**Kick-off: rackmount lithium-ion battery pack for our online UPS range**

Customers with 5 to 20 kW UPSs in server rooms want more runtime without lead batteries. They also want to replace a faulty part of the battery themselves, without shutting down. We need a rackmount lithium-ion UPS battery pack.

**Performance**
- 20 kW for 5 minutes, at 0 to 40 °C ambient.
- The UPS battery bus works from 150 to 205 V DC and can feed 10 kA into a short.

**Fit**
- 19-inch rack to IEC 60297, 3U at most, 450 mm opening. The rack's rails carry the weight.
- At most 800 mm behind the face of the rack posts, the pack's own connectors included, and 25 mm in front of it, because of the cabinet door.
- The battery cable ends in a two-pole 175 A connector. Data is CAN over RJ45 leads, chained from pack to pack. Earth is an M6 stud.

**Service and safety**
- Whole pack 70 kg at most. Whatever one technician exchanges in service: 15 kg at most.
- Exchange from the front while the UPS carries its load, up to 20 kW, without drawing an arc. It must not come out without a tool, and a screwdriver must be enough.
- Earth connects first and parts last.
- A 12 mm finger reaches nothing live, also while a part of the battery is out.
- It ships with its cells in, so it must pass the UN 38.3 shock test.

**Business**
- 2,000 packs a year, at a factory cost of €3,000 or less.
- We are a sheet-metal and electrical assembly shop. Our deburring tumbler takes parts up to 300 mm long. Tooling money is short: a dedicated tool has to earn its keep over several thousand parts a year.

# The design

**What 20 kW and 15 kg ask for**

At 180 V, 20 kW is 111 A. It rises to 133 A at the bottom of the bus window, within the cable connector's 175 A. The energy is small: with 1.2 kW of losses, 21.2 kW for 5 minutes is 1.77 kWh. So this is a power battery, and its cells must stand a discharge in minutes.

The 15 kg limit splits the battery. I expect about 40 kg of cells, cases and electronics. Two full-width drawers would weigh 20 kg each, so they lose. Four modules weigh 10 kg each and give 5 kW each. They stand two wide and two high in a fixed frame.

**Parallel modules, each at full voltage**

Four 45 V modules in series would need simpler electronics. But each plug would carry the full 111 A, and drawing one module would open the whole string. So every module spans the bus alone and works in parallel: 56 iron phosphate cells in series, 179.2 V nominal. At 2.7 V a cell that is 151 V, and at 3.65 V it is 204 V, inside the window without a converter. Its voltage sags by about 10 V under load, so a module carries 29 A, and 33 A for the last seconds.

I choose the 26650 cell, 3.7 Ah. An 18650 of 1.5 Ah would need three in parallel to match it, so 168 cells a module and three times the welds. The cost aim rules that out.

**One module for four bays**

A module is 209 x 62.4 x 557 mm. The left pair is the same module turned 180° about its long axis, so one set of tools serves 8,000 modules a year. A rebate along one inboard edge passes over a keeper in the bay, so a module enters only the right way up.

Cells lie crosswise in two zigzag blocks of 28, between moulded holders. The lane beside them takes the contactor and supply board. The management board and plug stand behind. A 50 A fuse joins the two blocks and sits in a plug that goes through the floor. It goes in last and comes out first, so an open module holds two strings of 90 V, not one of 179 V.

**Parting a live plug without an arc**

Thumbscrews would hold a module, but they can be undone under load. I use a sprung bolt that snaps at least 3.2 mm deep behind the keeper, wherever the module lies in its play. Sliding its knob releases a microswitch in about the first millimetre, which opens the sealed contactor. The bolt clears the keeper only after 3.2 mm or more, so the plug parts dead. A quarter-turn lock in the knob needs a screwdriver. Its bit lies across a keyhole and leaves the bolt 0.3 mm of lift.

The door leaves 25 mm, too little for a bow handle with room for fingers behind it. The bezel therefore has a grip pocket, 50 mm high and 24 mm deep, with a lip to pull on. I take 100 N as the hand's pull. The knob is the foremost point.

**A plug that finds its socket**

A module has 0.8 mm of vertical play in its bay. A fixed socket would fail: a 3.6 mm pin in a 3.9 mm hole allows 0.15 mm a side. So the socket carrier floats 1.6 mm each way on two standoffs, and two tapered posts centre it first. The earth pin stands 3.5 mm beyond the power pins' metal. Less its rounded nose, it leads by about 2.5 mm.

**Copper and faults**

- Cell links, 19 x 0.6 mm copper, leave the current least copper beside the sense finger: 29 A / 8.5 mm² = 3.4 A/mm².
- A plain end strap, 16 x 0.8 mm, would cover 42 mm² of the outer half of its cell's vent, where a link covers 8 mm², and the cell might burst. A notch brings the strap down to 8 mm² too. It leaves 29 A / 6.8 mm² = 4.3 A/mm², less than the 4.8 A/mm² of the 6 mm² leads.
- Each bus bar, 16 x 4 mm, carries two modules from each side. At a 6.6 mm bolt hole that is 58 A / 37.6 mm² = 1.5 A/mm².
- The string fuse breaks 20 kA. So do the thin leads' fuses: the modules add 4 x 29 A x 179 V / 10 V = 2.1 kA to the bus's 10 kA, and a 10 kA type would fall short. Each bay's plus lead has no fuse and needs one like the string's at its bar, where room must be found.

A module more than 4 V below the bus must not be switched straight onto it. Transistors first charge it, through a 10 Ω resistor or, from 15 V below, through a PTC.

**Heat and shock**

300 W lost for 5 minutes is 90 kJ. Into 5.5 kg of cells at about 1 kJ/kg K, that is 16 K. The cells' own mass absorbs the discharge, and a 60 mm fan behind each bay cools them afterwards. Foam closes the lanes beside the blocks, so that the air goes between the cells.

For a 10 kg module the shock test is about 100 g. Two blocks of about 6.1 kg together, with their links and sense strips, push with 6.1 x 9.81 x 100 = 6.0 kN. Each of the four holders has a strut at each end, 2.4 x 7 mm, which bears on the cross wall near its bend and not on its thin web. If the struts took everything, that would be 6,000 / (4 x 16.4) = 91 MPa, against roughly 130 MPa for glass-filled PBT.

**Which tools 2,000 packs can pay for**

Most of the frame is 1.2 mm galvanised sheet, turret-punched and bent, with no dies of its own. It is riveted flush, because welding would burn off the zinc. Base, covers and rear panel are the frame's outside and exceed the 300 mm tumbler, so their flats must be brushed, like the 320 mm bus bars and the flats of the shelves, dividers and bulkhead and of the module's tray and lid.

At 8,000 a year the module's tray, lid, walls and latch sheet parts earn stamping dies. The tray and lid are 1 mm galvanised steel. Holders and plug parts are moulded in flame-retardant PBT-GF30, and the bezel in PC-ABS. Links and straps are stamped copper, laser welded to the cells. Contacts are turned and silver plated. Insulating film and foam are cut on steel-rule dies.

Cells, fuses, contactors, fans, switches, battery connectors, RJ45 jacks and fasteners are bought.

**Order of assembly**

1. Rivet keepers, shelves, dividers and bulkhead into the base. Add the ears and the top cover.
2. Hang the socket carriers and fit the built-up rear panel, fans and communication card. Bolt the bays' leads to the bars and close the rear cover.
3. Build the cell blocks on the bench and lower them into the lined tray. Fit contactor, management board and plug, then the front with its latch, then the supply board. Turn the latch's set screw until the microswitch clicks, and one turn, 0.5 mm, further.
4. Close the lid, and only then push in the fuse.
5. Test the modules, slide them in and lock them.

**Check against the brief**

The model that follows lacks two changes asked for in this text: the fuses of the bays' plus leads and the blades of the fuse plug. Both protect people, so its release waits for them.

- 20 kW for 5 minutes: to be tested. It takes 1.77 of 2.65 kWh nominal.
- 0 to 40 °C: to be tested. Cells would reach about 56 °C from a 40 °C start.
- 150 to 205 V: met, 151 to 204 V.
- 10 kA: missed, as the bays' plus leads have no fuses. Plug, contactor and bars must also stand the fault until a fuse clears, which is to be tested.
- Rack and 3U: met, 482.6 mm over the ears, body 435 mm wide and 130 mm high.
- Depth: met, 707 mm behind the posts' face and 22 mm in front.
- Battery connector, CAN on RJ45, M6 earth: met.
- Mass: met by estimate, 59 kg and 10 kg a module.
- Exchange under load: missed at 20 kW. Three modules back up 15 kW, so a full-load swap needs one more module in a second pack. All four bays are full: does the buyer accept that?
- No arc: to be tested. The switch is set to open early in the knob's travel.
- Tool: met, one screwdriver.
- Earth first: met, by about 2.5 mm.
- 12 mm finger: missed once a drawn module's fuse plug is unscrewed, as its 55 x 17.6 mm window then lets a finger reach the live clips. The fuse must instead sit on blades that enter them through slots too narrow for a finger; the room is to be worked out. Otherwise to be tested. Pins stand in tubes with 9.0 mm mouths, and sockets behind 4.9 mm ones. With a module out, the fan's blades are not live, but they may turn. Spokes alone would leave 14 mm gaps in the grille, enough for a finger, so two evenly spaced 1.5 mm rings narrow these to 3.7 mm.
- UN 38.3 shock: to be tested.
- €3,000: not costed. One module design, a sheet frame without dies and single large cells serve it.

Other trade-offs: the bays' stiff 6 mm² leads must bend to let the carriers float. A spare at low charge may need hours on the resistor before it joins. Brushing the long panels is an extra step for the shop.

design.py (build123d, millimetres) builds the pieces and their assembly, and ends with product, the parts list, where each made piece names the folder of its shop programs. Its other words: bodies: what moves as one, the first standing still; joins: how the copies of a body hold; joints: a tree, each at 0 in the pose drawn; stops: copies that meet at the end of a range; followers: pushed along until they touch; springs: their two ends; order: each copy with the way it comes from, and how far; show: about six seconds of the product at work; yearly: how many are made in a year; spec: the ratings, loads, sizes and flows of such a product; drives: what moves each axis; tools: tool points with their payload; harnesses: wires and cables with their ends, holds and runs, cut to length. Part 1 of 6:

FILE: design.py
"""Rackmount lithium-ion UPS battery pack, 3U: a steel frame with four hot-swap modules of 179 V."""

import math

from build123d import *


# x runs across, y rearward from the face of the ears, z up.
LEFT, RIGHT, FRONT, REAR, DOWN, UP = (-1, 0, 0), (1, 0, 0), (0, -1, 0), (0, 1, 0), (0, 0, -1), (0, 0, 1)
SIDES = (1, -1)

# ---------------------------------------------------------------- frame
WIDTH, HEIGHT, DEPTH = 435, 130, 680
SHEET = 1.2
BEND = 2 * SHEET  # outside radius
OUT_X = WIDTH / 2
IN_X = OUT_X - SHEET
MID_Z = HEIGHT / 2
CEILING_Z = HEIGHT - SHEET
SHELF_Z = MID_Z + SHEET / 2  # upper face
SIDE_FRONT_Y, SIDE_TOP_Z = 7, 129
FLANGE, FLANGE_FIX = 13.5, 8.5  # a flange's edge and its fasteners, from the outside of the bend
COVER_EDGE_Z, COVER_FIX_Z = HEIGHT - FLANGE, HEIGHT - FLANGE_FIX
COVER_FLANGE_Y, RELIEF_W, SEAM_Y, SEAM_GAP = 30, 1.5, 572, 0.4

CHANNEL_Y, CHANNEL_Z, CHANNEL_DEPTH, CHANNEL_R = (66, 570), (13, 73), 2.5, 6
CHANNEL_X = IN_X - CHANNEL_DEPTH  # its face toward the bay
PAD_YS, PAD_Z, PAD_L, PAD_W, PAD_H, PAD_PLAY = [136 + 132 * k for k in range(4)], 36.5, 24, 9, 0.9, 0.6
LANCE_L, LANCE_W, LANCE_RISE, LANCE_PITCH = 20, 9, 10.5, 198  # each is one ramp, flat enough to straighten a skewed module
LANCE_ROOTS = [(y + LANCE_PITCH * k, z) for y, z in ((30, 111.5), (85, 88.5)) for k in range(3)]
LANCE_ROOTS += [(LANCE_ROOTS[0][0], 47)]  # leads the lower module past the shelf's flange
VENT_HOLE_D, VENT_PITCH, VENT_COLUMN = 4, 5.5, 4.8
SIDE_VENT_Y, SIDE_VENT_Z, SIDE_VENT_COUNT = 630, 75, (6, 13)
REAR_VENT_X, REAR_VENT_COUNT, UPPER_VENT_AT, UPPER_VENT_COUNT = 185, (9, 20), (104, 104), (17, 6)
WEB_HOLE_D, WEB_HOLE_XS, WEB_HOLE_Z, RIM_HOLE_X, RIM_HOLE_PITCH = 3, (40, 80, 120), 64, 210, 42  # in the bulkhead: between the windows, beside the fans
RIB_Y, RIB_L, RIB_W, RIB_R, RIB_H = 272, 516, 6, 2, 1.4  # guide ribs of the dividers, proud of the shelves' flanges
INNER_FLANGE_Y = (30, 554)
SHELF_INNER_FLANGE_Y, SHELF_RELIEF_W = 15, 4  # the flange stiffens the lip from just behind the keeper
SHELF_OUTER_FLANGE_Y, SHELF_OUTER_FLANGE_Z = 72, 24
LEAD_IN_Y, LEAD_IN_L, LEAD_IN_H, LEAD_IN_ANGLE = 66, 11, 17, 12  # the outer flange's flared tongue, by its bend
STOP_FLANGE_Z, BULKHEAD_FLANGE_Z, PANEL_FLANGE_Z = (8, HEIGHT - 8), (78, COVER_EDGE_Z - 2), (8, COVER_EDGE_Z - 2)  # upright flanges

# IEC 60297 rack face, 3U
RACK_SPAN, RACK_COLUMNS, RACK_3U = 482.6, 465.1, 133.35
RACK_HOLE_ZS = [z - (RACK_3U - HEIGHT) / 2 for z in (22.225, 50.8, 111.125)]
RACK_SLOT = (10, 7.2)
EAR_T, EAR_BEND_R, EAR_CORNER_R, EAR_LEG = 2, 1, 4.5, 28
EAR_LEG_X, EAR_Z, EAR_LEG_Z = IN_X - EAR_T, (0.6, 129.8), (2.6, 128.6)
EAR_HOOK_SLOT, EAR_SLOT_X = 35, 221.3
EAR_NOTCH_Y, EAR_NOTCH_Z = (8, EAR_LEG), (SHELF_Z - SHEET - 0.15, SHELF_Z + 1)  # carries the shelf's front corner
DART_X, DART_ZS = 222, (-49, -33, 33, 49)  # where their vees run out in the face
DART_WEDGE = 6  # the three-cornered bar that presses one; the darts come out wider

KEEPER_W, KEEPER_Y, KEEPER_T = 11.6, (0.3, 9.5), 4.5

# ---------------------------------------------------------------- module
# Module sizes count from its inboard side (x), the frame's front (y) and its half height (z).
MODULE_X = 3  # inboard side from the frame's middle
MODULE_W, MODULE_H, MODULE_L = 209, 62.4, 557
MODULE_TRAVEL = 590
CASE = 1
TOP = MODULE_H / 2
INSIDE = TOP - CASE
BAY_ZS = (SHEET + TOP, SHELF_Z + TOP)
RIB_ZS = [MID_Z + s * (SHELF_Z - SHEET) / 2 for s in SIDES]
REBATE_W, REBATE_H = 12, 5  # passes over the keeper, so a module enters one way up only
TRAY_EDGE_Z, CASE_SCREW_Z = -9, -19
CASE_SCREW_YS = [40 + 59 * k for k in range(9)]
SIGHT_HOLE_D, SIGHT_HOLE_AT = 11, (27, -16.5)
FRONT_FLANGE_Y, FRONT_WALL_Y, MIDDLE_WALL_Y = 1.5, 28, 480  # the walls by their faces toward the cells
WALL_EAR_Z, WALL_HEAD_X, WALL_FOOT_X = (-7, 26), (3 * CASE, MODULE_W - 3 * CASE), (20, MODULE_W - 3 * CASE)  # their flanges
LOUVRE_XS, LOUVRE_W, LOUVRE_H = ((72, 118), (134.5, 151), (173, 194)), 8, 5  # in the front wall
LOUVRE_ZS = [10 * k for k in range(-2, 3)]
AIR_WINDOW_XS, AIR_WINDOW_Z = ((62, 115), (138, 190)), (-23, -6)  # in the middle wall
WALL_STOP_XS, WALL_STOP_SIZE, WALL_STOP_PLAY = (59, 126, 193), (18, 8, 1.2), 0.1  # low bridges in the floor, behind the middle wall's foot
DAM_Y, DAM_T, DAM_NOTCH, SIDE_DAM_T, SIDE_DAM_L = 58, 10, (4, 7), 6, 20  # foam across the lanes beside the cells
OUTLET_SLOT, OUTLET_WEB, OUTLET_COUNT = (4, 24), 1.6, (10, 2)  # air slots in the rear wall, before the fan
PASSAGE_XS, PASSAGE_Z, PASSAGE_SIZE, PASSAGE_R, EDGING_T, EDGING_LIP = (37, 102, 173), 12, (60, 24), 3, 0.8, 1.5  # for cables

BEZEL_W, BEZEL_RIM, BEZEL_WALL, BEZEL_CORNER_R = 211.5, 1.4, 1.8, 1
PLATE_Y, PLATE_T, PLATE_PROUD = -7, 0.8, 0.4
FACE_Y, SEAT_Y = PLATE_Y + PLATE_PROUD, PLATE_Y + PLATE_T
BEZEL_BACK_Y = SEAT_Y + BEZEL_WALL
PLATE_H = MODULE_H - 2 * BEZEL_RIM
PLATE_CORNER_R, PLATE_PLAY = 0.5, 0.1
LOCK_PLATE_X = (BEZEL_RIM, 66.6)
POCKET_X, POCKET_H, POCKET_DEPTH, POCKET_LIP, POCKET_WALL, POCKET_TAPER = (70.4, 111.6), 50, 24, 10, 1.6, 0.5  # the outboard wall slants at 45 degrees
SHUT_OFF = [(POCKET_X[0] + x, FACE_Y + y) for x, y in ((0.9, POCKET_LIP), (1.7, POCKET_DEPTH + BEZEL_WALL))]  # the mould's halves meet behind the lip
BOSS_XS, BOSS_Z, BOSS_D, BOSS_GRIP, BEZEL_RIB_W = (51, 202.5), 24.5, 6.6, 11, 1.5
DRAFT, ROOT_R = 1, 0.5

VENT_X = 162
VENT_PLATE_W = 2 * (BEZEL_W - BEZEL_RIM - VENT_X)
LAND_X, LAND_Y = (LOCK_PLATE_X[1] + PLATE_T, VENT_X - VENT_PLATE_W / 2 - PLATE_T), FACE_Y + BEZEL_WALL  # the back of the face between the plates
TRIANGLE_SIDE, TRIANGLE_R = 5.8, 0.6
TRIANGLE_PITCH, TRIANGLE_COUNT = (5.2, 6.1), (17, 8)
VENT_WINDOW, VENT_HUB_D, VENT_BAR_W = (90, 48.6), 39, 6
DISC_D, DISC_FLANGE_D, DISC_FLANGE_T, DISC_SLOT, DISC_TURN, DISC_PLAY = 11, 13, 1.2, (1.8, 1.5), 90, 0.5

KNOB_X, KNOB_D, KNOB_L, KNOB_EDGE_R, KNOB_NECK_D, KNOB_NECK_Z = 20, 13, 15.7, 0.6, 11, (6.5, 12.5)
WELL_D, WELL_LEAD, LOCK_HEAD_D, LOCK_SUNK = 9, 0.2, 8.5, 0.5  # the lock's head lies in a well of the knob
LOCK_SLOTS, LOCK_SLOT_W, LOCK_SLOT_DEPTH = (4.4, 7.2), 1.2, 1.7
OVAL_W, LATCH_TRAVEL, LOCK_TURN = 14, 8, 90

# Latch behind the bezel
SLIDER_T, SLIDER_X, SLIDER_Z, SLIDER_TAIL_Z = 1.5, (7, 32), (-17, 15.5), -28  # the tail bears on the bezel, so that the slider can't cock
SLIDE_PLAY, SLIDE_RIB_W, SLIDE_RIB_H = 0.2, 1.2, 4.4
SLIDER_Y = BEZEL_BACK_Y + SLIDE_PLAY
BOLT_X = SLIDER_X[0] + SLIDER_T / 2
BOLT_Y, BOLT_TIP_W, BOLT_TIP_Z = (KEEPER_Y[1] + 0.5, 26), 4, 0.5 - TOP
FINGER_W, FINGER_Z = 9.5, SLIDER_Z[1] + SLIDER_T  # the face that rests on the bracket
SPIGOT_D, FLARE = 8.5, 0.5
SPRING_D, SPRING_WIRE, SPRING_COILS, SPRING_FREE = 5.6, 0.5, 11, 28.5  # 3.6 N at rest, 7.1 N lifted
SPRING_Y, SPRING_SEAT_Z, SPRING_GUIDE = 20, 9, (3.6, 18.5)
SPRING_FITTED = INSIDE - CASE - SPRING_SEAT_Z
BRACKET_X, BRACKET_Z = (11, 30.5, 48.4), (-17, 14)  # web's end, leg's inner face, the face that carries the lamp
BRACKET_SCREW_X, BRACKET_SCREW_ZS = 40.5, (-10, 7)
BRACKET_Y, REST_Y, REST_PLAY = SLIDER_Y + SLIDER_T + SLIDE_PLAY, (4, 11), 0.5  # at rest the knob is so far from its slot's end

# Quarter-turn lock in the knob; z counts from the slider's face
LOCK_BORE, LOCK_PLAY, LOCK_HEAD_H, LOCK_EDGE = 6, 0.06, 3, 0.3
LOCK_D, LOCK_TOP = LOCK_BORE - LOCK_PLAY, KNOB_L - LOCK_SUNK
LOCK_SPRING_D, LOCK_SPRING_WIRE, LOCK_SPRING_COILS, LOCK_SPRING_FREE, LOCK_SPRING_FITTED = 8, 0.8, 2.5, 9, 5.5
WELL_Z = LOCK_TOP - LOCK_HEAD_H - LOCK_SPRING_FITTED
BIT_T, BIT_Z, KEYHOLE_D, KEYHOLE_W = 2.5, (-3.5, -1), 6.2, 4.4  # locked, the knob lifts 0.3
STOP_PIN_D, STOP_PIN_L, STOP_PIN_Z, STOP_ROOT_R, STOP_GROOVE_W = 2, 10, 2, 1.5, 2.5
STOP_PIN_WALL, STOP_PIN_LEAD, STOP_PIN_SLOT = 0.4, 0.45, 0.24  # ISO 8752
SPOT_FACE_D, SPOT_FACE_X = 2.4, STOP_PIN_L / 2  # the drill starts square on it, and the pin is pressed flush with it
STOP_GROOVE_Z = STOP_PIN_Z - STOP_PIN_D / 2  # the flank that the spring draws against the pin

# Subminiature microswitch 20 x 10 x 6.4 with a hinged lever
MICRO_L, MICRO_H, MICRO_T, MICRO_BELOW, MICRO_HOLES = 19.8, 10.2, 6.4, 2.9, 9.5
MICRO_PLUNGER_X, MICRO_PLUNGER_D, MICRO_GUIDE = -2.5, 2, 2.8
LEVER_AT, LEVER_L, LEVER_W, LEVER_T, LEVER_EYE_D = (-8.6, 7.6), 16, 3.6, 0.3, 1.2
LEVER_SLOPE, LEVER_PRESSED = 12.5, 9.3  # so pressed, its tip is 0.5 past the point where it switches and 0.3 short of its stop
MICRO_TAG_XS, MICRO_TAG_L = (-8, 0.8, 8), 6.4
# A set screw in the slider's finger presses the lever. It has 1 of travel each way for the switch's scatter of 0.8, and is set one turn past the click
ADJUSTER_L, ADJUSTER_TIP_D, ADJUSTER_TIP_Z, ADJUSTER_REACH = 5, 2.3, FINGER_Z - 1.5, 14.5  # its axis from the lever's hinge
LEVER_RISE = (ADJUSTER_REACH + ADJUSTER_TIP_D / 2) * math.tan(math.radians(LEVER_SLOPE - LEVER_PRESSED))
MICRO_Y, MICRO_Z = 11.5, ADJUSTER_TIP_Z - LEVER_AT[1] - LEVER_RISE - LEVER_T / 2

# Rotary on-off switch, lamp and grommet
ROTARY_D, ROTARY_H, ROTARY_BUSH_D, ROTARY_BUSH_L, ROTARY_PEG, ROTARY_TAG_PITCH, ROTARY_TAG_L = 21, 12, 10, 8, 8.5, 6, 4
SHAFT_D, SHAFT_L, SHAFT_FLAT, SHAFT_FLAT_L, SHAFT_PLAY = 6, 32, 4.5, 12, 0.1
LAMP_Y, LAMP_D, LAMP_LEG_Y, LAMP_TAIL = 11, 6.4, 5, 9  # it shines into the grip pocket, whose slanted wall shows the light to the front
GROMMET_AT, GROMMET_D, GROMMET_BORE, GROMMET_LIP = (27, -22), 6, 4, (9, 1.2)

# Two blocks of 28 cells in series, lying crosswise in a zigzag
CELL_D, CELL_L, CELL_PITCH, BLOCK_CELLS = 26.2, 65.5, 28, 28  # cell 26650
BUTTON_D, CELL_VENT_D = 11.5, 20  # at plus, the safety vent blows into the groove between these
CELL_VOLTS = 3.2  # lithium iron phosphate; a module has two blocks in series
CELL_RISE = CELL_PITCH * math.sin(math.radians(60)) / 2
CELL_POINTS = [((k - (BLOCK_CELLS - 1) / 2) * CELL_PITCH / 2, CELL_RISE if k % 2 else -CELL_RISE) for k in range(BLOCK_CELLS)]
HOLDER_T, HOLDER_L, CUP_H, CUP_BORE, CUP_D = 1.8, 409, 7, 26.4, 29.4  # cell holder 26650
LINER_T, LINER_X, LINER_Y, BARRIER_T, BLOCK_GAP = 0.5, (49, 204), (52, 478), 0.8, 7
HOLDER_PLAY, HOLDER_CORNER_R = 0.1, 8  # the corner clears the service recess as a block goes in
HOLDER_H = 2 * (INSIDE - LINER_T - HOLDER_PLAY)
BLOCK_W = CELL_L + 2 * HOLDER_T
BLOCK_PITCH = BLOCK_W + BLOCK_GAP
BLOCK_XS = [53.3 + BLOCK_PITCH * k for k in range(2)]
BLOCK_Y, BLOCK_ROOM = (FRONT_WALL_Y + MIDDLE_WALL_Y) / 2, MIDDLE_WALL_Y - FRONT_WALL_Y
BARRIER_XS = [BLOCK_XS[0] - BLOCK_GAP / 2 + BLOCK_PITCH * k for k in range(3)]
ARM_Z, ARM_W, ARM_END, ARM_RIBS, ARM_RIB_W, TONGUE_W, TONGUE_L = 11, 18, BLOCK_ROOM / 2 - 0.3, 4, 1.4, 12, 2.5
HEEL_Z, HEEL_W, HEEL_SLOPE, HEEL_NOSE = 27, 2.4, 6, 4  # a strut beside each arm; its nose stands beyond the plate, past the bezel screw's head
LEAD_NOTCH_L, LEAD_NOTCH_W = 12, 3.5  # between arm and strut, for the on-off switch's leads
LEAD_NOTCH_Z = ARM_Z + (ARM_W + LEAD_NOTCH_W) / 2
POST_D, POST_Z, POST_CELLS = 7.2, 21.8, (2, 9, 18, 25)  # they lie in the valleys between the cells, out of the air's way
POST_CORE_D, POST_FLOOR, POST_GRIP, POST_PILOT_D, POST_HOLE_D, GUSSET_D = 4.6, 2.5, 11, 1.7, 2.5, 10
LINK_W, LINK_T, LINK_TAPER, LINK_CORNER_R, LINK_PLAY = 19, 0.6, 25, 4, 0.2  # it narrows to the cell's button at so many degrees a side
FOOT_D, FOOT_H, BED_SLOPE = 6, 0.8, 45  # links and straps stand on weld feet, with as much of the holder between them and the cell's rim
TAP_W, TAP_H, TAP_TIP_R, TAP_BEND_R, TAP_ROOT, TAP_GAP = 3, 3, 1, 0.65, 7, 0.9  # a narrow finger: it takes little heat to solder, and gives as the block warms
STRAP_W, STRAP_T, STRAP_REACH, STRAP_HOLE, TAP_BED_W = 16, 0.8, 24, 9, 4.2
SQUARE_NUT_W, SQUARE_NUT_T, NUT_PLAY = 7, 3.2, 0.2  # DIN 557 M4
NUT_SEAT_W, NUT_SEAT_H, NUT_SEAT_WALL, NUT_SEAT_R = 17.6, 15, 2.4, 0.8
STRAP_TAP = (CELL_PITCH / 4, -CELL_RISE)  # from its cell's axis
STRIP_W, STRIP_T, STRIP_ENDS, STRIP_SOCKET = 26, 0.8, (4, 15.5), 12.5  # it lies between the rows, and leaves the outer half of every vent open
STRIP_SOCKET_YS = (-STRIP_W / 4, STRIP_W / 4)
TAP_SLOT, TAP_SLOT_TURN = (3.6, 1.2), -30  # square to the links
TAP_XS = [(k - BLOCK_CELLS / 2) * CELL_PITCH / 2 for k in range(BLOCK_CELLS + 1)]  # even ones lie inboard, odd ones outboard

# Service break: the fuse between the blocks pulls out through the floor in its plug. Sizes count from the fuse's middle
FUSE_D, FUSE_BODY_D, FUSE_L, FUSE_CAP, FUSE_END_PLAY = 14.3, 13.8, 51, 13, 1.5  # fuse 14x51
CLIP_T, CLIP_R, CLIP_BACK_Z, CLIP_JAW_X, CLIP_RELIEF = 0.8, 1.6, 9.8, (13.5, 22), 1.3  # holder 14x51
CLIP_WRAP, CLIP_LAND, CLIP_FLARE, CLIP_LIP, CLIP_FREE = 17, 3, 30, 3, 3  # free, each jaw stands so many degrees further in, and presses with 20 N
CLIP_TAB_X, CLIP_TAB_Z, CLIP_ARM_Y, CLIP_STOP_Z = (30.5, 43.5), -6, -8.3, 1.5
FUSE_BASE_T, FUSE_BASE_Y, FUSE_BASE_PLAY, FUSE_BASE_KEY = 2.8, (-11.4, 9.5), 0.3, 6
PEG_D, PEG_HOLE_D, PEG_L, PEG_HEAD = 3.5, 3.7, 5.5, (6.5, 1.6)  # its length below the clip's back is staked into the head
RECESS, RECESS_R, RECESS_H, SERVICE_WINDOW, SERVICE_SCREW_X, SERVICE_PLAY = (80, 20), 3, 1.6, (55, 17.6), 34.5, 0.2
SERVICE_PLATE_T, SERVICE_WALL, SERVICE_BODY_Z, SADDLE_X, SADDLE_BORE = 1.5, 1.5, -9, 7.5, 14.5
SADDLE_Z = (SADDLE_BORE - FUSE_BODY_D) / 2  # the saddles bear on the fuse until it is home
ARCH_W, SHUT_OFF_DRAFT = 9.5, 3  # the mould's halves shut on each other at both ends of the arch
SERVICE_SEAT_Z = CELL_RISE - TOP + RECESS_H
SERVICE_FACE_Z = SERVICE_SEAT_Z - SERVICE_PLATE_T

# Power parts and management board
LANE_X, TRAY_EARTH_AT = 33.5, (47, 508)
CONTACTOR_Y, CONTACTOR_SIZE, CONTACTOR_FEET, CONTACTOR_FOOT_T, CONTACTOR_POLES = 390, (30, 44, 44), 56, 3, 18
COIL_TAG_AT, COIL_TAG_PITCH, COIL_TAG_L = (-9.5, 18), 4, 6
BOARD_T, BOARD_HOLE_D, BOARD_STANDOFF = 1.6, 3.2, 30
BOARD_X, BOARD_Y, BOARD_Z, BOARD_SIZE = 56, 484, BOARD_STANDOFF - TOP, (146, 68)  # places on it count from this corner
MONITORS = 4
MONITOR_W = BOARD_SIZE[0] / MONITORS
MONITOR_XS = [BOARD_SIZE[0] - (k + 1) * MONITOR_W for k in range(MONITORS)]  # from the string's minus on
BOARD_HOLES = [(MONITOR_XS[0], 29), (MONITOR_XS[2], 29), (6, 55), (141.5, 54)]
TAP_SOCKET_X, TAP_SOCKET_YS, LINK_SOCKET = 19, (9.4, 3.2), (21, 56)  # a monitor's sockets for the long and the short strip
SHUNT_AT, TERMINAL_PITCH, TERMINAL_SIZE, TERMINAL_PINS, TERMINAL_HOLE = (115.5, 60.5), 26, (10, 6.5), 4.435, 1.85
SHUNT_LUG_TURNS = (-30, -10)  # the cells' cable passes between two monitors' sockets
EDGE_X, EDGE_W, EDGE_END_Y, EDGE_BEVEL = 79.5, 37, 569, (1.1, 20)  # edge fingers at 2.54 pitch
EDGE_Z = BOARD_Z + BOARD_T / 2
SUPPLY_AT, SUPPLY_SIZE, SUPPLY_STANDOFF = (27, 175), (42, 170), 16
SUPPLY_HOLES = [(x, y) for x in (-5, 16) for y in (-80, 80)]
SUPPLY_SOCKETS = {"bus": (-15.25, 67), "cells": (-2, 67), "switch": (13.25, 67), "coil": (-2, -69), "front": (12, -69), "link": (-15.5, -73)}  # no two take the same plug
LUG_D, LUG_HOLE_D, LUG_T, LUG_L, LUG_BARREL_D, LUG_BARREL_L, WIRE_BORE = 9, 4.3, 1, 16, 5.6, 9, 3.6  # 6 mm2, M4
TAP_LUG_T, TAP_LUG_L, TAP_BARREL_D, TAP_BARREL_L, TAP_BORE, BARREL_LIFT = 0.8, 13, 3.3, 5, 1.7, 0.1  # 0.5 to 1.5 mm2, M4
BAR_TAP_D, BAR_TAP_HOLE_D, BAR_TAP_L = 12, 6.4, 15  # the same for M6
LEAD_FUSE_D, LEAD_FUSE_L = 8, 38  # 6.3 x 32, over its sleeve
PLUS_LUG_RISE, POLE_LUG_ANGLES = 20, (115, 160)  # the string's plus lug clears a sense plug; the contactor's lugs, from x: to the bus, to the cells
LEAD_LUG_TURNS = (190, -38, 110)  # the fused leads' lugs, on those of the string's minus and of the two poles
RESISTOR_AT, RESISTOR_SIZE, RESISTOR_HOLES, RESISTOR_HOLE_D = (34.5, 305), (14, 27.3, 14.8), (19.8, 18.3), 3.3  # aluminium housed, 25 W
RESISTOR_FEET, RESISTOR_FOOT_T, RESISTOR_FIN, RESISTOR_NOSE = 28, 2, 1.2, (6, 1.5)

# Tie bridges: live leads and signals keep to lanes of their own
SIGNAL_LANE_X, SWITCH_LANE_X, TAP_LANE_X, FRONT_TIE_Y = 28.5, 36.5, 23, 47
SWITCH_TIE_YS, LINK_TIES, TAP_TIES = (FRONT_TIE_Y, 148, 250), ((SIGNAL_LANE_X, 104), (TAP_LANE_X, 200)), ((30, 448), (TAP_LANE_X, 340), (TAP_LANE_X, 275))
SIDE_TIE_YS, SIDE_TIE_Z = [(a + b) / 2 for a, b in zip(CASE_SCREW_YS[4:7], CASE_SCREW_YS[5:])], -14  # between the lid's screws, and over their tips
FRONT_WALL_TIE_X, MIDDLE_WALL_TIE_AT = 33, (22, -8)

# Blind-mate connector: plus, earth and minus from top to bottom
PLUG_X, POLE_ZS, PLUG_SCREW_Z = 41, (11, 0, -11), 21
GUIDE_X, GUIDE_Z, GUIDE_D, GUIDE_L, GUIDE_TIP_D, GUIDE_TIP_L, GUIDE_CORE, GUIDE_ROOT_R = 57.5, 16, 9, 28, 3, 6, (5, 10), 1.5
FUNNEL_D, FUNNEL_BORE, FUNNEL_MOUTH_D, FUNNEL_LEAD = 14, GUIDE_D + 0.2, 11.6, 3
CONNECTOR_W, CONNECTOR_H, CONNECTOR_T = 17, 49, 2.5
TUBE_D, TUBE_BORE, TUBE_L = 11.8, 8.6, 17
PLUG_T, PLUG_H, CAP_H, PLUG_SET = 4, 50, 10, 0.35  # the plug can be set so far each way, to match the board's tongue
TOWER_D, TOWER_H, TOWER_LIP, TOWER_BORES = 8.4, 17, 2.5, (6.15, 5.88)  # the bore leaves the spread fingers free
PIN_D, POWER_PIN_L, EARTH_PIN_L = 3.6, 12.5, 16
TIP_D, TIP_L, TIP_STEM_L, TIP_HOLE_D, TIP_PRESS = 3.3, 3.5, 4, 2, 0.15  # a power pin's insulating tip keeps a finger off the metal
BARREL_D, PIN_TAIL, SOCKET_TAIL, COLLAR_D, COLLAR_T = 5.5, 18, 12, 7, 1.2
PIN_COLLAR_Z, TIP_FLOOR_Z = (PLUG_T - COLLAR_T, PLUG_T), TIP_STEM_L + 0.5 - POWER_PIN_L
CRIMP_L, CRIMP_LEAD, DRILL_POINT = 8, 0.3, math.tan(math.radians(20))
SOCKET_MOUTH, SOCKET_DEPTH, SOCKET_DRILL = TOWER_H - TOWER_LIP - 0.1, 11, 3.5
THROAT_D, THROAT_L, FINGER_BORE, SLIT_W, SLIT_L = PIN_D - 0.08, 2.5, 4.2, 0.5, 9
BAND_T, BAND_W, BAND_PLAY, BAND_LAND, BAND_WRAP, BAND_FREE = 0.2, 2, 0.1, 0.25, 310, 25  # the spring round the fingers; free, it wraps so many degrees more
BAND_BORE, BAND_Z, SHROUD_D = BARREL_D - 2 * BAND_T, SOCKET_MOUTH - 1.5, 8.6
WINDOW_X, WINDOW_H = (26, 116), 50
CARRIER_DEPTH, CARRIER_WALL, CARRIER_EAR_T, CARRIER_EAR_XS, CARRIER_EAR_END, FLOAT = 17.6, 2, 2.6, (16, 126), 7.5, 3.2
CARRIER_EAR_W, CARRIER_BOSS_D, CARRIER_BOSS_L = 22, 6, 8
SIGNAL_SIZE, SIGNAL_HOLES, SIGNAL_LEAD, SIGNAL_TAIL, FINGER_PITCH = (41, 8, 15), 49, 1, 6, 2.54
ANCHOR_X, ANCHOR_Z, ANCHOR_SIZE, ANCHOR_EYE = 111, 14, (7, 4, 3), (4, 1.5)  # tie bridges on the carrier's back

# Pins of the connectors between boards, from pin 1 on
PH_PITCH, VH_PITCH, TAP_PITCH = 2, 3.96, 1.25  # JST PH, JST VH, Hirose DF13
LINK_PINS = ["GND", "+3V3", "POWERED", "LEVEL", "LAMP", "LATCHED", "CLOSE", "PRECHARGE", "PERMIT", "HOLD", "BUS_P", "BUS_N"]  # between a module's two boards
TAP_PINS = (["T14", "T0", "TS1", "T12", "T10", "T8", "T6", "T4", "T2", "T0"], ["T13", "T11", "T9", "T7", "TS2", "VC5X", "T5", "T3", "T1"])  # a monitor's, for the long and the short strip
STRIP_PINS, THERMISTOR_AFTER = 10, 4  # a strip's socket has its thermistor's pins after so many taps
FINGERS = ["GND", "+3V3", "SWDIO", "SWCLK", "RESET", "GND", "CAN_L", "CAN_H", "GND", "ADDRESS0", "ADDRESS1", "SEATED", "GND", "GND"]

# ---------------------------------------------------------------- behind the bays
BULKHEAD_Y = MODULE_L + SHEET
BEHIND_Y = BULKHEAD_Y + SHEET
CARRIER_Y = BEHIND_Y + CARRIER_DEPTH  # the floor that carries the sockets
FAN_X, FAN_PITCH = 178, 61
FAN_S, FAN_T, FAN_HOLES, FAN_HOLE_D, FAN_FLANGE, FAN_BORE, FAN_HUB, FAN_BLADES, FAN_STRUT = 60, 25, 50, 4.3, 4, 57, 31, 7, 3
GRILLE_D, GRILLE_HUB_D, GRILLE_SPOKE = 54, 26, 3.5
GRILLE_RING_W, GRILLE_RING_RS = 1.5, (22.6, 17.4)  # the outer ring first
FAN_PLATE, FAN_EAR_AT, FAN_EAR_W, FAN_SINK, FAN_HEAD_CLEAR = (63, 122.4), (37, 50), 12, (6.6, 5.2), 7
PANEL_Y = DEPTH - SHEET
INSULATOR_L, INSULATOR_AF, INSULATOR_X = 50, 16, 150
BAR_W, BAR_T, BAR_L, BAR_LUG_XS = 16, 4, 320, (90, 125)
BAR_LUG_TURNS = (20, 20, -30, -30, -20, 0, 0, 20)  # toward their sockets: plus and minus, bay by bay
BAR_Y = PANEL_Y - INSULATOR_L - BAR_T  # front face
PORT_X, PORT_SIZE, PORT_POLES, PORT_HOLES, PORT_FLANGE_T = 30, (25.4, 55, 79.5), 25.4, (36, 40), 3  # 175 A battery plug
PORT_OVERLAP, PORT_NOSE, PORT_NOSE_R, PORT_PLAY, PORT_BLADE, PORT_RECESS, PORT_SHANK = 25.4, (6, 20), 3, 0.2, (3, 14), 8, (16, 39)
PORT_TAIL_Z = -INSULATOR_L - SHEET  # where the contacts meet the bars, from the flange
PORT_MOUTH_Z = PORT_TAIL_Z + 1 + PORT_SIZE[2]
BAR_ZS = (MID_Z + PORT_POLES / 2, MID_Z - PORT_POLES / 2)  # plus, minus
CARD_X, CARD_Z, CARD_SLOT, CARD_PLATE, CARD_SCREWS = -108, 25, (84, 36), (106, 40), 96
CARD_SIZE, CARD_GAP, CARD_SHELF_Z, CARD_STANDOFF = (78, 80), 0.5, -17.3, 6
CARD_HOLES = [(x, y) for x in (-34, 34) for y in (-19.5, 33)]
CARD_COLUMNS = (9, 27, -9, -27)  # a loom's socket and a fan's for each bay
CARD_LOOM_Y, CARD_FAN_AT, CARD_INLET = -35.5, (-4.4, -28), (-24, 10)
JACK_XS, JACK_SIZE, JACK_PIN_1 = (-11, 11), (16.2, 15.8, 13.5), (-3.556, -8)  # RJ45
EARTH_STUD_AT, BAY_EARTH_XS, BAY_EARTH_Y, BOND_XS, BOND_LUG_TURN = (100, 22), (29, 17), 650, (55, 120), 30
TRUNK_Y, TRUNK_TIE_XS = 591, (65, 25, -25, -65)  # the dividers slide in between the inner bridges

# ---------------------------------------------------------------- fastenings
SINK_D, SINK_HOLE_D, RIVET_D, RIVET_HOLE_D = 4.7, 3.4, 3, 3.1
BLIND_RIVET_L, BLIND_RIVET_BORE, BLIND_BULB = 5, 1.8, (4.2, 1.4)  # as set
CLINCH_NUTS, CLINCH_SHANK_L = {3: (4.2, 6.3, 1.5), 4: (5.4, 7.9, 2)}, 0.9  # by thread size: hole, body and its height
M3_CLEAR, M4_CLEAR, M6_CLEAR, PILOT_D, STANDOFF_D = 3.4, 4.5, 6.6, 2.3, 4.2
COLLAR_H = {2: 0.8, 3: 1.1}  # by thread size
BRIDGE_L, BRIDGE_W, BRIDGE_H = 18, 4, 3  # for cable ties 2.5 wide
CARRIER_STANDOFF_L, FLOAT_WASHER_T, BAR_WASHER_D, BAR_WASHER_T, LUG_WASHER_T, M6_WASHER_T = 4, 1, 14, 1.5, 1, 1.6

SPINE_RIVET_YS = [36, 44] + [108 + 90 * k for k in range(5)]
SHELF_FIX_YS = [22, *SPINE_RIVET_YS[1:]]
COVER_RIVET_YS, SHELF_RIVET_PITCH = [35 + 100 * k for k in range(6)], 12
STOP_RIVET_ZS = (-48, -16, 16, 48)
BULKHEAD_RIVET_XS, BULKHEAD_RIVET_Y, BULKHEAD_RIVET_ZS = (-132, 0, 132), BULKHEAD_Y + FLANGE_FIX, (85, 108)
EAR_SCREW_Y, EAR_SCREW_ZS = 17, (-52, -24, 24, 52)
SERVICE_XS, PANEL_SCREW_Y, PANEL_SCREW_ZS = (-137, 0, 137), DEPTH - FLANGE_FIX, (22, 104)

# A module's front, middle and rear wall
WALL_SCREW_XS = ((36, 58, 132, 162, 192), (62, 168), (28, 68, 108, 148, 188))
WALL_SCREW_YS, WALL_SCREW_ZS, FLOOR_SCREW_XS = (9, MIDDLE_WALL_Y + 7.5, MODULE_L - 7.5), (9, 8, 15), (36, 180)


def spot(x, y, z, out, along=None):
    """A place whose z axis points out of a face, toward the head of a fastener."""
    return Plane((x, y, z), along or (REAR if out[0] else RIGHT), out).location


def on_sides(points, x=OUT_X):
    return [spot(s * x, y, z, (s, 0, 0)) for s in SIDES for y, z in points]


def lifted(spots, height):
    return [p * Pos(0, 0, height) for p in spots]


def far_side(spots, grip):
    return [p * Pos(0, 0, -grip) * Rot(180, 0, 0) for p in spots]


def middle(pair):
    return (pair[0] + pair[1]) / 2


def span(pair):
    return pair[1] - pair[0]


def about(centre, size):
    return (centre - size / 2, centre + size / 2)


HERE = Location()
BAY_NAMES = ("lower right", "upper right", "lower left", "upper left")
BAY_SIDES = [s for s in SIDES for _ in BAY_ZS]
BAYS = [Location((s * MODULE_X, 0, z), (0, 0 if s > 0 else 180, 0)) for s in SIDES for z in BAY_ZS]
TURNED_OVER = Location((0, 0, HEIGHT), (0, 180, 0))

# Frame fasteners, all flush
FOOT_RIVETS = [spot(FLANGE_FIX, y, 0, DOWN) for y in SPINE_RIVET_YS]
HEAD_RIVETS = [TURNED_OVER * p for p in FOOT_RIVETS]
STOP_RIVETS = [spot(s * FLANGE_FIX, MODULE_L, MID_Z + z, FRONT) for s in SIDES for z in STOP_RIVET_ZS]
SPINE_RIVETS = [spot(2 * SHEET, y, SHELF_Z - SHEET + FLANGE_FIX, RIGHT) for y in SHELF_FIX_YS]
SHELF_RIVETS = on_sides([(middle(pair), z) for pair in zip(PAD_YS, PAD_YS[1:]) for z in about(PAD_Z, SHELF_RIVET_PITCH)], CHANNEL_X + SHEET)
COVER_RIVETS = on_sides([(y, COVER_FIX_Z) for y in COVER_RIVET_YS])
BULKHEAD_SIDE_RIVETS = on_sides([(BULKHEAD_RIVET_Y, z) for z in BULKHEAD_RIVET_ZS])
BULKHEAD_FOOT_RIVETS = [spot(x, BULKHEAD_RIVET_Y, 0, DOWN) for x in BULKHEAD_RIVET_XS]
BULKHEAD_HEAD_RIVETS = [TURNED_OVER * p for p in BULKHEAD_FOOT_RIVETS]
BULKHEAD_RIVETS = BULKHEAD_SIDE_RIVETS + BULKHEAD_FOOT_RIVETS + BULKHEAD_HEAD_RIVETS
KEEPERS = [turn * Pos(SHEET + KEEPER_W / 2, middle(KEEPER_Y), z) for turn, zs in ((HERE, (SHEET, SHELF_Z)), (TURNED_OVER, (SHELF_Z, SHEET))) for z in zs]
KEEPER_RIVETS = far_side(KEEPERS, SHEET)
EAR_SCREWS = on_sides([(EAR_SCREW_Y, MID_Z + z) for z in EAR_SCREW_ZS])
PANEL_SCREWS = on_sides([(PANEL_SCREW_Y, z) for z in PANEL_SCREW_ZS]) + [spot(x, PANEL_SCREW_Y, 0, DOWN) for x in SERVICE_XS]
COVER_FRONT_SCREWS = [spot(x, SEAM_Y + FLANGE / 2, HEIGHT, UP) for x in SERVICE_XS]
COVER_REAR_SCREWS = [spot(x, PANEL_SCREW_Y, HEIGHT, UP) for x in SERVICE_XS]
COVER_SIDE_SCREWS = on_sides([(SIDE_VENT_Y, COVER_FIX_Z)])
COVER_SCREWS = COVER_FRONT_SCREWS + COVER_REAR_SCREWS + COVER_SIDE_SCREWS

# Places behind the bays
FAN_PLATES = [spot(s * FAN_X, BEHIND_Y, MID_Z, FRONT, (-s, 0, 0)) for s in SIDES]
FAN_EARS = [Pos(FAN_EAR_AT[0], s * FAN_EAR_AT[1]) for s in SIDES]
FAN_STUDS = far_side([plate * ear for plate in FAN_PLATES for ear in FAN_EARS], -SHEET)
FANS = [spot(s * FAN_X, BEHIND_Y + SHEET + FAN_T, z, FRONT, (0, 0, -s)) for s in SIDES for z in about(MID_Z, FAN_PITCH)]
FAN_CORNERS = [Pos(x, y) for x in about(0, FAN_HOLES) for y in about(0, FAN_HOLES)]
FAN_SCREWS = lifted([fan * corner for fan in FANS for corner in FAN_CORNERS], FAN_T + SHEET)
CARRIER = spot(0, CARRIER_Y, 0, FRONT)
CARRIER_STANDOFFS = [spot(x, BULKHEAD_Y, 0, REAR) for x in CARRIER_EAR_XS]
ANCHORS = [spot(ANCHOR_X, s * ANCHOR_Z, -CARRIER_WALL, DOWN, REAR) for s in SIDES]
RECEPTACLE = CARRIER * Pos(PLUG_X, 0)
POLES = [Pos(0, z) for z in POLE_ZS]
CONNECTOR_HOLES = [Pos(0, s * PLUG_SCREW_Z) for s in SIDES]
CARRIER_HOLES = [Pos(PLUG_X, 0) * p for p in CONNECTOR_HOLES] + [Pos(EDGE_X + s * SIGNAL_HOLES / 2, EDGE_Z) for s in SIDES]
PORTS = [spot(s * PORT_X, DEPTH, MID_Z, REAR) for s in SIDES]
PORT_CONTACTS = [Pos(0, s * PORT_POLES / 2) for s in SIDES]
PORT_CORNERS = [Pos(x, y) for x in about(0, PORT_HOLES[0]) for y in about(0, PORT_HOLES[1])]
PORT_SCREWS = [port * corner for port in PORTS for corner in PORT_CORNERS]
INSULATOR_SCREWS = [spot(s * INSULATOR_X, DEPTH, z, REAR) for z in BAR_ZS for s in SIDES]
BAR_BOLTS = [spot(s * x, BAR_Y, z, FRONT) for z in BAR_ZS for x in (PORT_X, INSULATOR_X) for s in SIDES]
BAR_LUG_HOLES = [spot(s * BAR_LUG_XS[row == (pole if s < 0 else 0)], BAR_Y, z, FRONT, (-s, 0, 0)) for s in SIDES for row in range(2) for pole, z in enumerate(BAR_ZS)]
BAR_LUGS = [lug * Rot(0, 0, turn) for lug, turn in zip(BAR_LUG_HOLES, BAR_LUG_TURNS)]
TAPPED_BOLTS = BAR_BOLTS[3::4]  # at the bars' left ends
TAP_LUGS = [p * Rot(0, 0, 180) for p in TAPPED_BOLTS]
BASE_STUDS = [spot(s * x, BAY_EARTH_Y, 0, UP, FRONT) for s in SIDES for x in BAY_EARTH_XS]
TRUNK_BRIDGES = [spot(x, TRUNK_Y, SHEET, UP, LEFT) for x in TRUNK_TIE_XS]
EARTH_STUD = spot(EARTH_STUD_AT[0], PANEL_Y, EARTH_STUD_AT[1], REAR)
BOND_STUDS = [spot(BOND_XS[0], BAY_EARTH_Y, 0, UP), spot(BOND_XS[1], DEPTH, EARTH_STUD_AT[1], FRONT, LEFT)]  # base, rear panel
CARD = Pos(CARD_X, DEPTH, CARD_Z)
CARD_PLATE_HOLES = [spot(s * CARD_SCREWS / 2, SHEET, 0, REAR) for s in SIDES]
CARD_BOARD = Pos(0, -CARD_GAP - CARD_SIZE[1] / 2, CARD_SHELF_Z + CARD_STANDOFF)
CARD_STANDOFFS = [CARD_BOARD * Pos(x, y, -CARD_STANDOFF) for x, y in CARD_HOLES]
JACKS = [Pos(x, SHEET, CARD_SHELF_Z + CARD_STANDOFF + BOARD_T) for x in JACK_XS]
JACK_FEET = {3.25: [Pos(s * 6.35, -5.46) for s in SIDES], 1.57: [Pos(s * 8.13, -8.89) for s in SIDES],  # by hole: pegs, shield, contacts
             0.89: [Pos(*JACK_PIN_1) * Pos(1.016 * k, -1.78 * (k % 2)) for k in range(8)]}


def on_module_sides(points):
    return [spot(x, y, z, out) for x, out in ((0, LEFT), (MODULE_W, RIGHT)) for y, z in points]


def wall_screws(top_xs, y, side_z):
    """The screws through the lid into one cross wall of a module."""
    return [spot(x, y, TOP, UP) for x in top_xs] + on_module_sides([(y, side_z)])


# Module fasteners and parts
FRONT_LID_SCREWS, MIDDLE_LID_SCREWS, REAR_LID_SCREWS = map(wall_screws, WALL_SCREW_XS, WALL_SCREW_YS, WALL_SCREW_ZS)
FRONT_LID_SCREWS += [spot(BOLT_X, SPRING_Y, TOP, UP)]  # its collar seats the latch spring
TRAY_LID_SCREWS = on_module_sides([(y, CASE_SCREW_Z) for y in (*CASE_SCREW_YS, WALL_SCREW_YS[2])])
LID_SCREWS = FRONT_LID_SCREWS + MIDDLE_LID_SCREWS + REAR_LID_SCREWS + TRAY_LID_SCREWS

FRONT_FLOOR_SCREWS, MIDDLE_FLOOR_SCREWS, REAR_FLOOR_SCREWS = ([spot(x, y, -TOP, DOWN) for x in FLOOR_SCREW_XS] for y in WALL_SCREW_YS)
FLOOR_SCREWS = FRONT_FLOOR_SCREWS + MIDDLE_FLOOR_SCREWS + REAR_FLOOR_SCREWS
BEZEL_SCREWS = [spot(x, FRONT_WALL_Y, s * BOSS_Z, REAR) for x in BOSS_XS for s in SIDES]
BRACKET_SCREWS = [spot(BRACKET_SCREW_X, FRONT_WALL_Y, z, REAR) for z in BRACKET_SCREW_ZS]
MICRO = spot(BRACKET_X[1], MICRO_Y, MICRO_Z, LEFT, FRONT)
LEVER = MICRO * Location((*LEVER_AT, MICRO_T / 2), LEVER_SLOPE - LEVER_PRESSED)
ADJUSTER = Pos(LEVER.position.X, LEVER.position.Y - ADJUSTER_REACH)
ADJUSTER_HOLE = ADJUSTER * spot(0, 0, FINGER_Z, DOWN)
MICRO_SCREWS = [MICRO * Pos(s * MICRO_HOLES / 2, 0, MICRO_T) for s in SIDES]
KNOB = spot(KNOB_X, SLIDER_Y, 0, FRONT)
STOP_PIN = spot(0, -STOP_ROOT_R - (LOCK_PLAY + STOP_PIN_D) / 2, STOP_PIN_Z, RIGHT)  # its middle, in the knob
ROTARY = spot(VENT_X, FRONT_WALL_Y, 0, FRONT)
LAMP = spot(BRACKET_X[2], LAMP_Y, 0, RIGHT)
LOUVRES = [(span(xs), [spot(middle(xs), FRONT_WALL_Y - CASE, z, FRONT) for z in LOUVRE_ZS]) for xs in LOUVRE_XS]
GROMMET = spot(GROMMET_AT[0], FRONT_WALL_Y, GROMMET_AT[1], REAR)

BLOCKS = [spot(x, BLOCK_Y, 0, RIGHT) for x in BLOCK_XS]
FAR_HOLDER = Location((0, 0, BLOCK_W), (180, 0, 0))
CELLS = [block * Pos(*point) * (FAR_HOLDER if (k + b) % 2 else HERE) * Pos(0, 0, HOLDER_T) for b, block in enumerate(BLOCKS) for k, point in enumerate(CELL_POINTS)]
LINKS = [block * Pos(u + CELL_PITCH / 4, 0) * (HERE if k % 2 else FAR_HOLDER) * Location((0, 0, HOLDER_T - FOOT_H), (180, 0, 60)) for block in BLOCKS for k, (u, _) in enumerate(CELL_POINTS[:-1])]
STRAPS = [block * Rot(0, 0, turn) * Pos(*CELL_POINTS[-1], HOLDER_T - FOOT_H) for turn in (180, 0) for block in BLOCKS]  # the front pair first
STRAP_FACE = CELL_POINTS[-1][0] + STRAP_REACH + STRAP_T
STRAP_BOLTS = [spot(x + HOLDER_T + STRAP_HOLE, BLOCK_Y + s * STRAP_FACE, s * CELL_RISE, (0, s, 0), LEFT) for s in (-1, 1) for x in BLOCK_XS]
FUSE = Pos(STRAP_BOLTS[0].position) * Pos(BLOCK_PITCH / 2, -CLIP_T / 2)
FUSE_ENDS = [FUSE * Rot(0, 0, turn) for turn in (180, 0)]
PEGS = [spot(s * middle(CLIP_JAW_X), 0, CLIP_BACK_Z, DOWN) for s in SIDES]
SERVICE_HOLES = [spot(s * SERVICE_SCREW_X, 0, SERVICE_FACE_Z, DOWN) for s in SIDES]
SERVICE_NUTS = far_side([FUSE * p for p in SERVICE_HOLES], SERVICE_PLATE_T + CASE)
CONTACTOR = Pos(LANE_X, CONTACTOR_Y, -INSIDE)
CONTACTOR_HOLES = [Pos(0, s * CONTACTOR_FEET / 2) for s in SIDES]
CONTACTOR_TERMINALS = [Location((0, s * CONTACTOR_POLES / 2, CONTACTOR_SIZE[2]), angle) for s, angle in zip(SIDES, POLE_LUG_ANGLES)]
COIL_TAGS = [spot(x, -CONTACTOR_SIZE[1] / 2, COIL_TAG_AT[1], FRONT) for x in about(COIL_TAG_AT[0], COIL_TAG_PITCH)]
RESISTOR = Pos(*RESISTOR_AT, -INSIDE)
RESISTOR_FIXINGS = [Pos(s * RESISTOR_HOLES[0] / 2, s * RESISTOR_HOLES[1] / 2) for s in SIDES]
RESISTOR_ENDS = [spot(0, s * RESISTOR_SIZE[1] / 2, RESISTOR_SIZE[2] / 2, (0, s, 0)) for s in SIDES]
RESISTOR_RIVETS = far_side([RESISTOR * p for p in RESISTOR_FIXINGS], CASE)
FRONT_BRIDGES, SWITCH_BRIDGES, LINK_BRIDGES, TAP_BRIDGES = ([spot(x, y, -INSIDE, UP, REAR) for x, y in ties] for ties in (
    [(SIGNAL_LANE_X, FRONT_TIE_Y)], [(SWITCH_LANE_X, y) for y in SWITCH_TIE_YS], LINK_TIES, TAP_TIES))
SIDE_BRIDGES = [spot(2 * CASE, y, SIDE_TIE_Z, RIGHT) for y in SIDE_TIE_YS]
TRAY_BRIDGES = FRONT_BRIDGES + SWITCH_BRIDGES + LINK_BRIDGES + TAP_BRIDGES + SIDE_BRIDGES
FRONT_WALL_BRIDGES = [spot(VENT_X, FRONT_WALL_Y, LEAD_NOTCH_Z, REAR), spot(FRONT_WALL_TIE_X, FRONT_WALL_Y, 0, REAR, UP)]
MIDDLE_WALL_BRIDGES = [spot(MIDDLE_WALL_TIE_AT[0], MIDDLE_WALL_Y, MIDDLE_WALL_TIE_AT[1], FRONT)]
WALL_STOPS = [spot(x, MIDDLE_WALL_Y + FLANGE + WALL_STOP_PLAY + WALL_STOP_SIZE[1] / 2, -INSIDE, UP) for x in WALL_STOP_XS]
PASSAGES = [spot(x, MIDDLE_WALL_Y, PASSAGE_Z, FRONT) for x in PASSAGE_XS]
TRAY_EARTH = spot(*TRAY_EARTH_AT, -INSIDE, UP, LEFT)
TRAY_STUDS = lifted([CONTACTOR * p for p in CONTACTOR_HOLES] + [TRAY_EARTH], -CASE)
BOARD = Pos(BOARD_X, BOARD_Y, BOARD_Z)
BOARD_STANDOFFS = [BOARD * Pos(x, y, -BOARD_STANDOFF) for x, y in BOARD_HOLES]
TERMINALS = [spot(SHUNT_AT[0] + TERMINAL_PITCH / 2, SHUNT_AT[1], BOARD_T, UP, FRONT), spot(SHUNT_AT[0] - TERMINAL_PITCH / 2, SHUNT_AT[1], 0, DOWN, LEFT)]
TERMINAL_FEET = [Pos(a * TERMINAL_PINS, b * TERMINAL_PINS) for a in (-1, 0, 1) for b in (-1, 0, 1)]
SHUNT_LUGS = [BOARD * p * Location((0, 0, TERMINAL_SIZE[1]), turn) for p, turn in zip(TERMINALS, SHUNT_LUG_TURNS)]  # from the cells, to the plug
SUPPLY = Pos(*SUPPLY_AT, SUPPLY_STANDOFF - TOP)
SUPPLY_STANDOFFS = [SUPPLY * Pos(x, y, -SUPPLY_STANDOFF) for x, y in SUPPLY_HOLES]
MODULE_LUGS = [STRAP_BOLTS[2] * Rot(0, 0, PLUS_LUG_RISE), STRAP_BOLTS[3] * Rot(0, 0, 180), *(CONTACTOR * p for p in CONTACTOR_TERMINALS), TRAY_EARTH]
LEAD_LUGS = [lug * Location((0, 0, LUG_T), turn) for lug, turn in zip(MODULE_LUGS[1:4], LEAD_LUG_TURNS)]
STRAP_SCREWS = lifted(STRAP_BOLTS[:2], CLIP_T) + lifted(STRAP_BOLTS[2:3], LUG_T) + lifted(LEAD_LUGS[:1], TAP_LUG_T)
PLUG = spot(PLUG_X, MODULE_L - CASE, 0, FRONT)


# ================================================================ features
def block(xs, ys, zs, mode=Mode.ADD):
    with Locations((middle(xs), middle(ys), middle(zs))):
        Box(abs(span(xs)), abs(span(ys)), abs(span(zs)), mode=mode)


def rounds(spots, d, z0, z1, end_d=None, mode=Mode.ADD):
    """A cylinder at each spot from z0 up to z1 on its axis, or a cone from d to end_d."""
    with Locations(*lifted(spots, (z0 + z1) / 2)):
        if end_d is None:
            Cylinder(d / 2, z1 - z0, mode=mode)
        else:
            Cone(d / 2, end_d / 2, z1 - z0, mode=mode)


def bores(spots, d, z0, z1, end_d=None):
    rounds(spots, d, z0, z1, end_d, Mode.SUBTRACT)


def countersinks(spots, t, hole=SINK_HOLE_D, sink=SINK_D):
    bores(spots, hole, -t, 0)
    bores(spots, hole, (hole - sink) / 2, 0, sink)


def rivet_holes(spots):
    countersinks(spots, SHEET, RIVET_HOLE_D)


def collars(spots, under, t, d=3):
    """Extruded and tapped collars, in a sheet that lies so far under the spots."""
    rounds(spots, d + t, -under - t - COLLAR_H[d], -under - t)
    bores(spots, d, -under - t - COLLAR_H[d], -under)


def facing_front(y):
    """A sketch plane in x and z."""
    return Plane.XZ.offset(-y)


def fold(plane, path, t, length, *radii):
    """Bent sheet: path is one face of its section, and the metal lies to the left of it. radii: inside each bend, if not t."""
    near = [Vector(p) for p in path]
    lefts = [(b - a).normalized().rotate(Axis.Z, 90) for a, b in zip(near, near[1:])]
    far = [p + (a + b) * t / (1 + a.dot(b)) for p, a, b in zip(near, lefts[:1] + lefts, lefts + lefts[-1:])]
    with BuildSketch(plane) as section:
        Polygon(*near, *far[::-1], align=None)
        for corners, a, b, inner in zip(zip(near[1:], far[1:]), lefts, lefts[1:], radii or [t] * len(path)):
            for corner, r in zip(corners, (inner + t, inner) if a.cross(b).Z > 0 else (inner, inner + t)):
                fillet(section.vertices().sort_by_distance(corner)[0], r)
    extrude(section.sketch, length, dir=plane.z_dir)


def panes(plane, boxes, radius=0):
    """Rectangles, each given by its two ranges."""
    with BuildSketch(plane) as sketch:
        for us, vs in boxes:
            with Locations((middle(us), middle(vs))):
                if radius:
                    RectangleRounded(abs(span(us)), abs(span(vs)), radius)
                else:
                    Rectangle(abs(span(us)), abs(span(vs)))
    return sketch.sketch


def emboss(plane, length, width, radius, height, t):
    """A pressed form with walls at 45 degrees; plane is the face that it rises from."""
    for drop, mode in ((0, Mode.ADD), (t, Mode.SUBTRACT)):
        foot = panes(plane.offset(-drop), [(about(0, length + 2 * height), about(0, width + 2 * height))], radius + height)
        extrude(foot, height, taper=45, mode=mode)
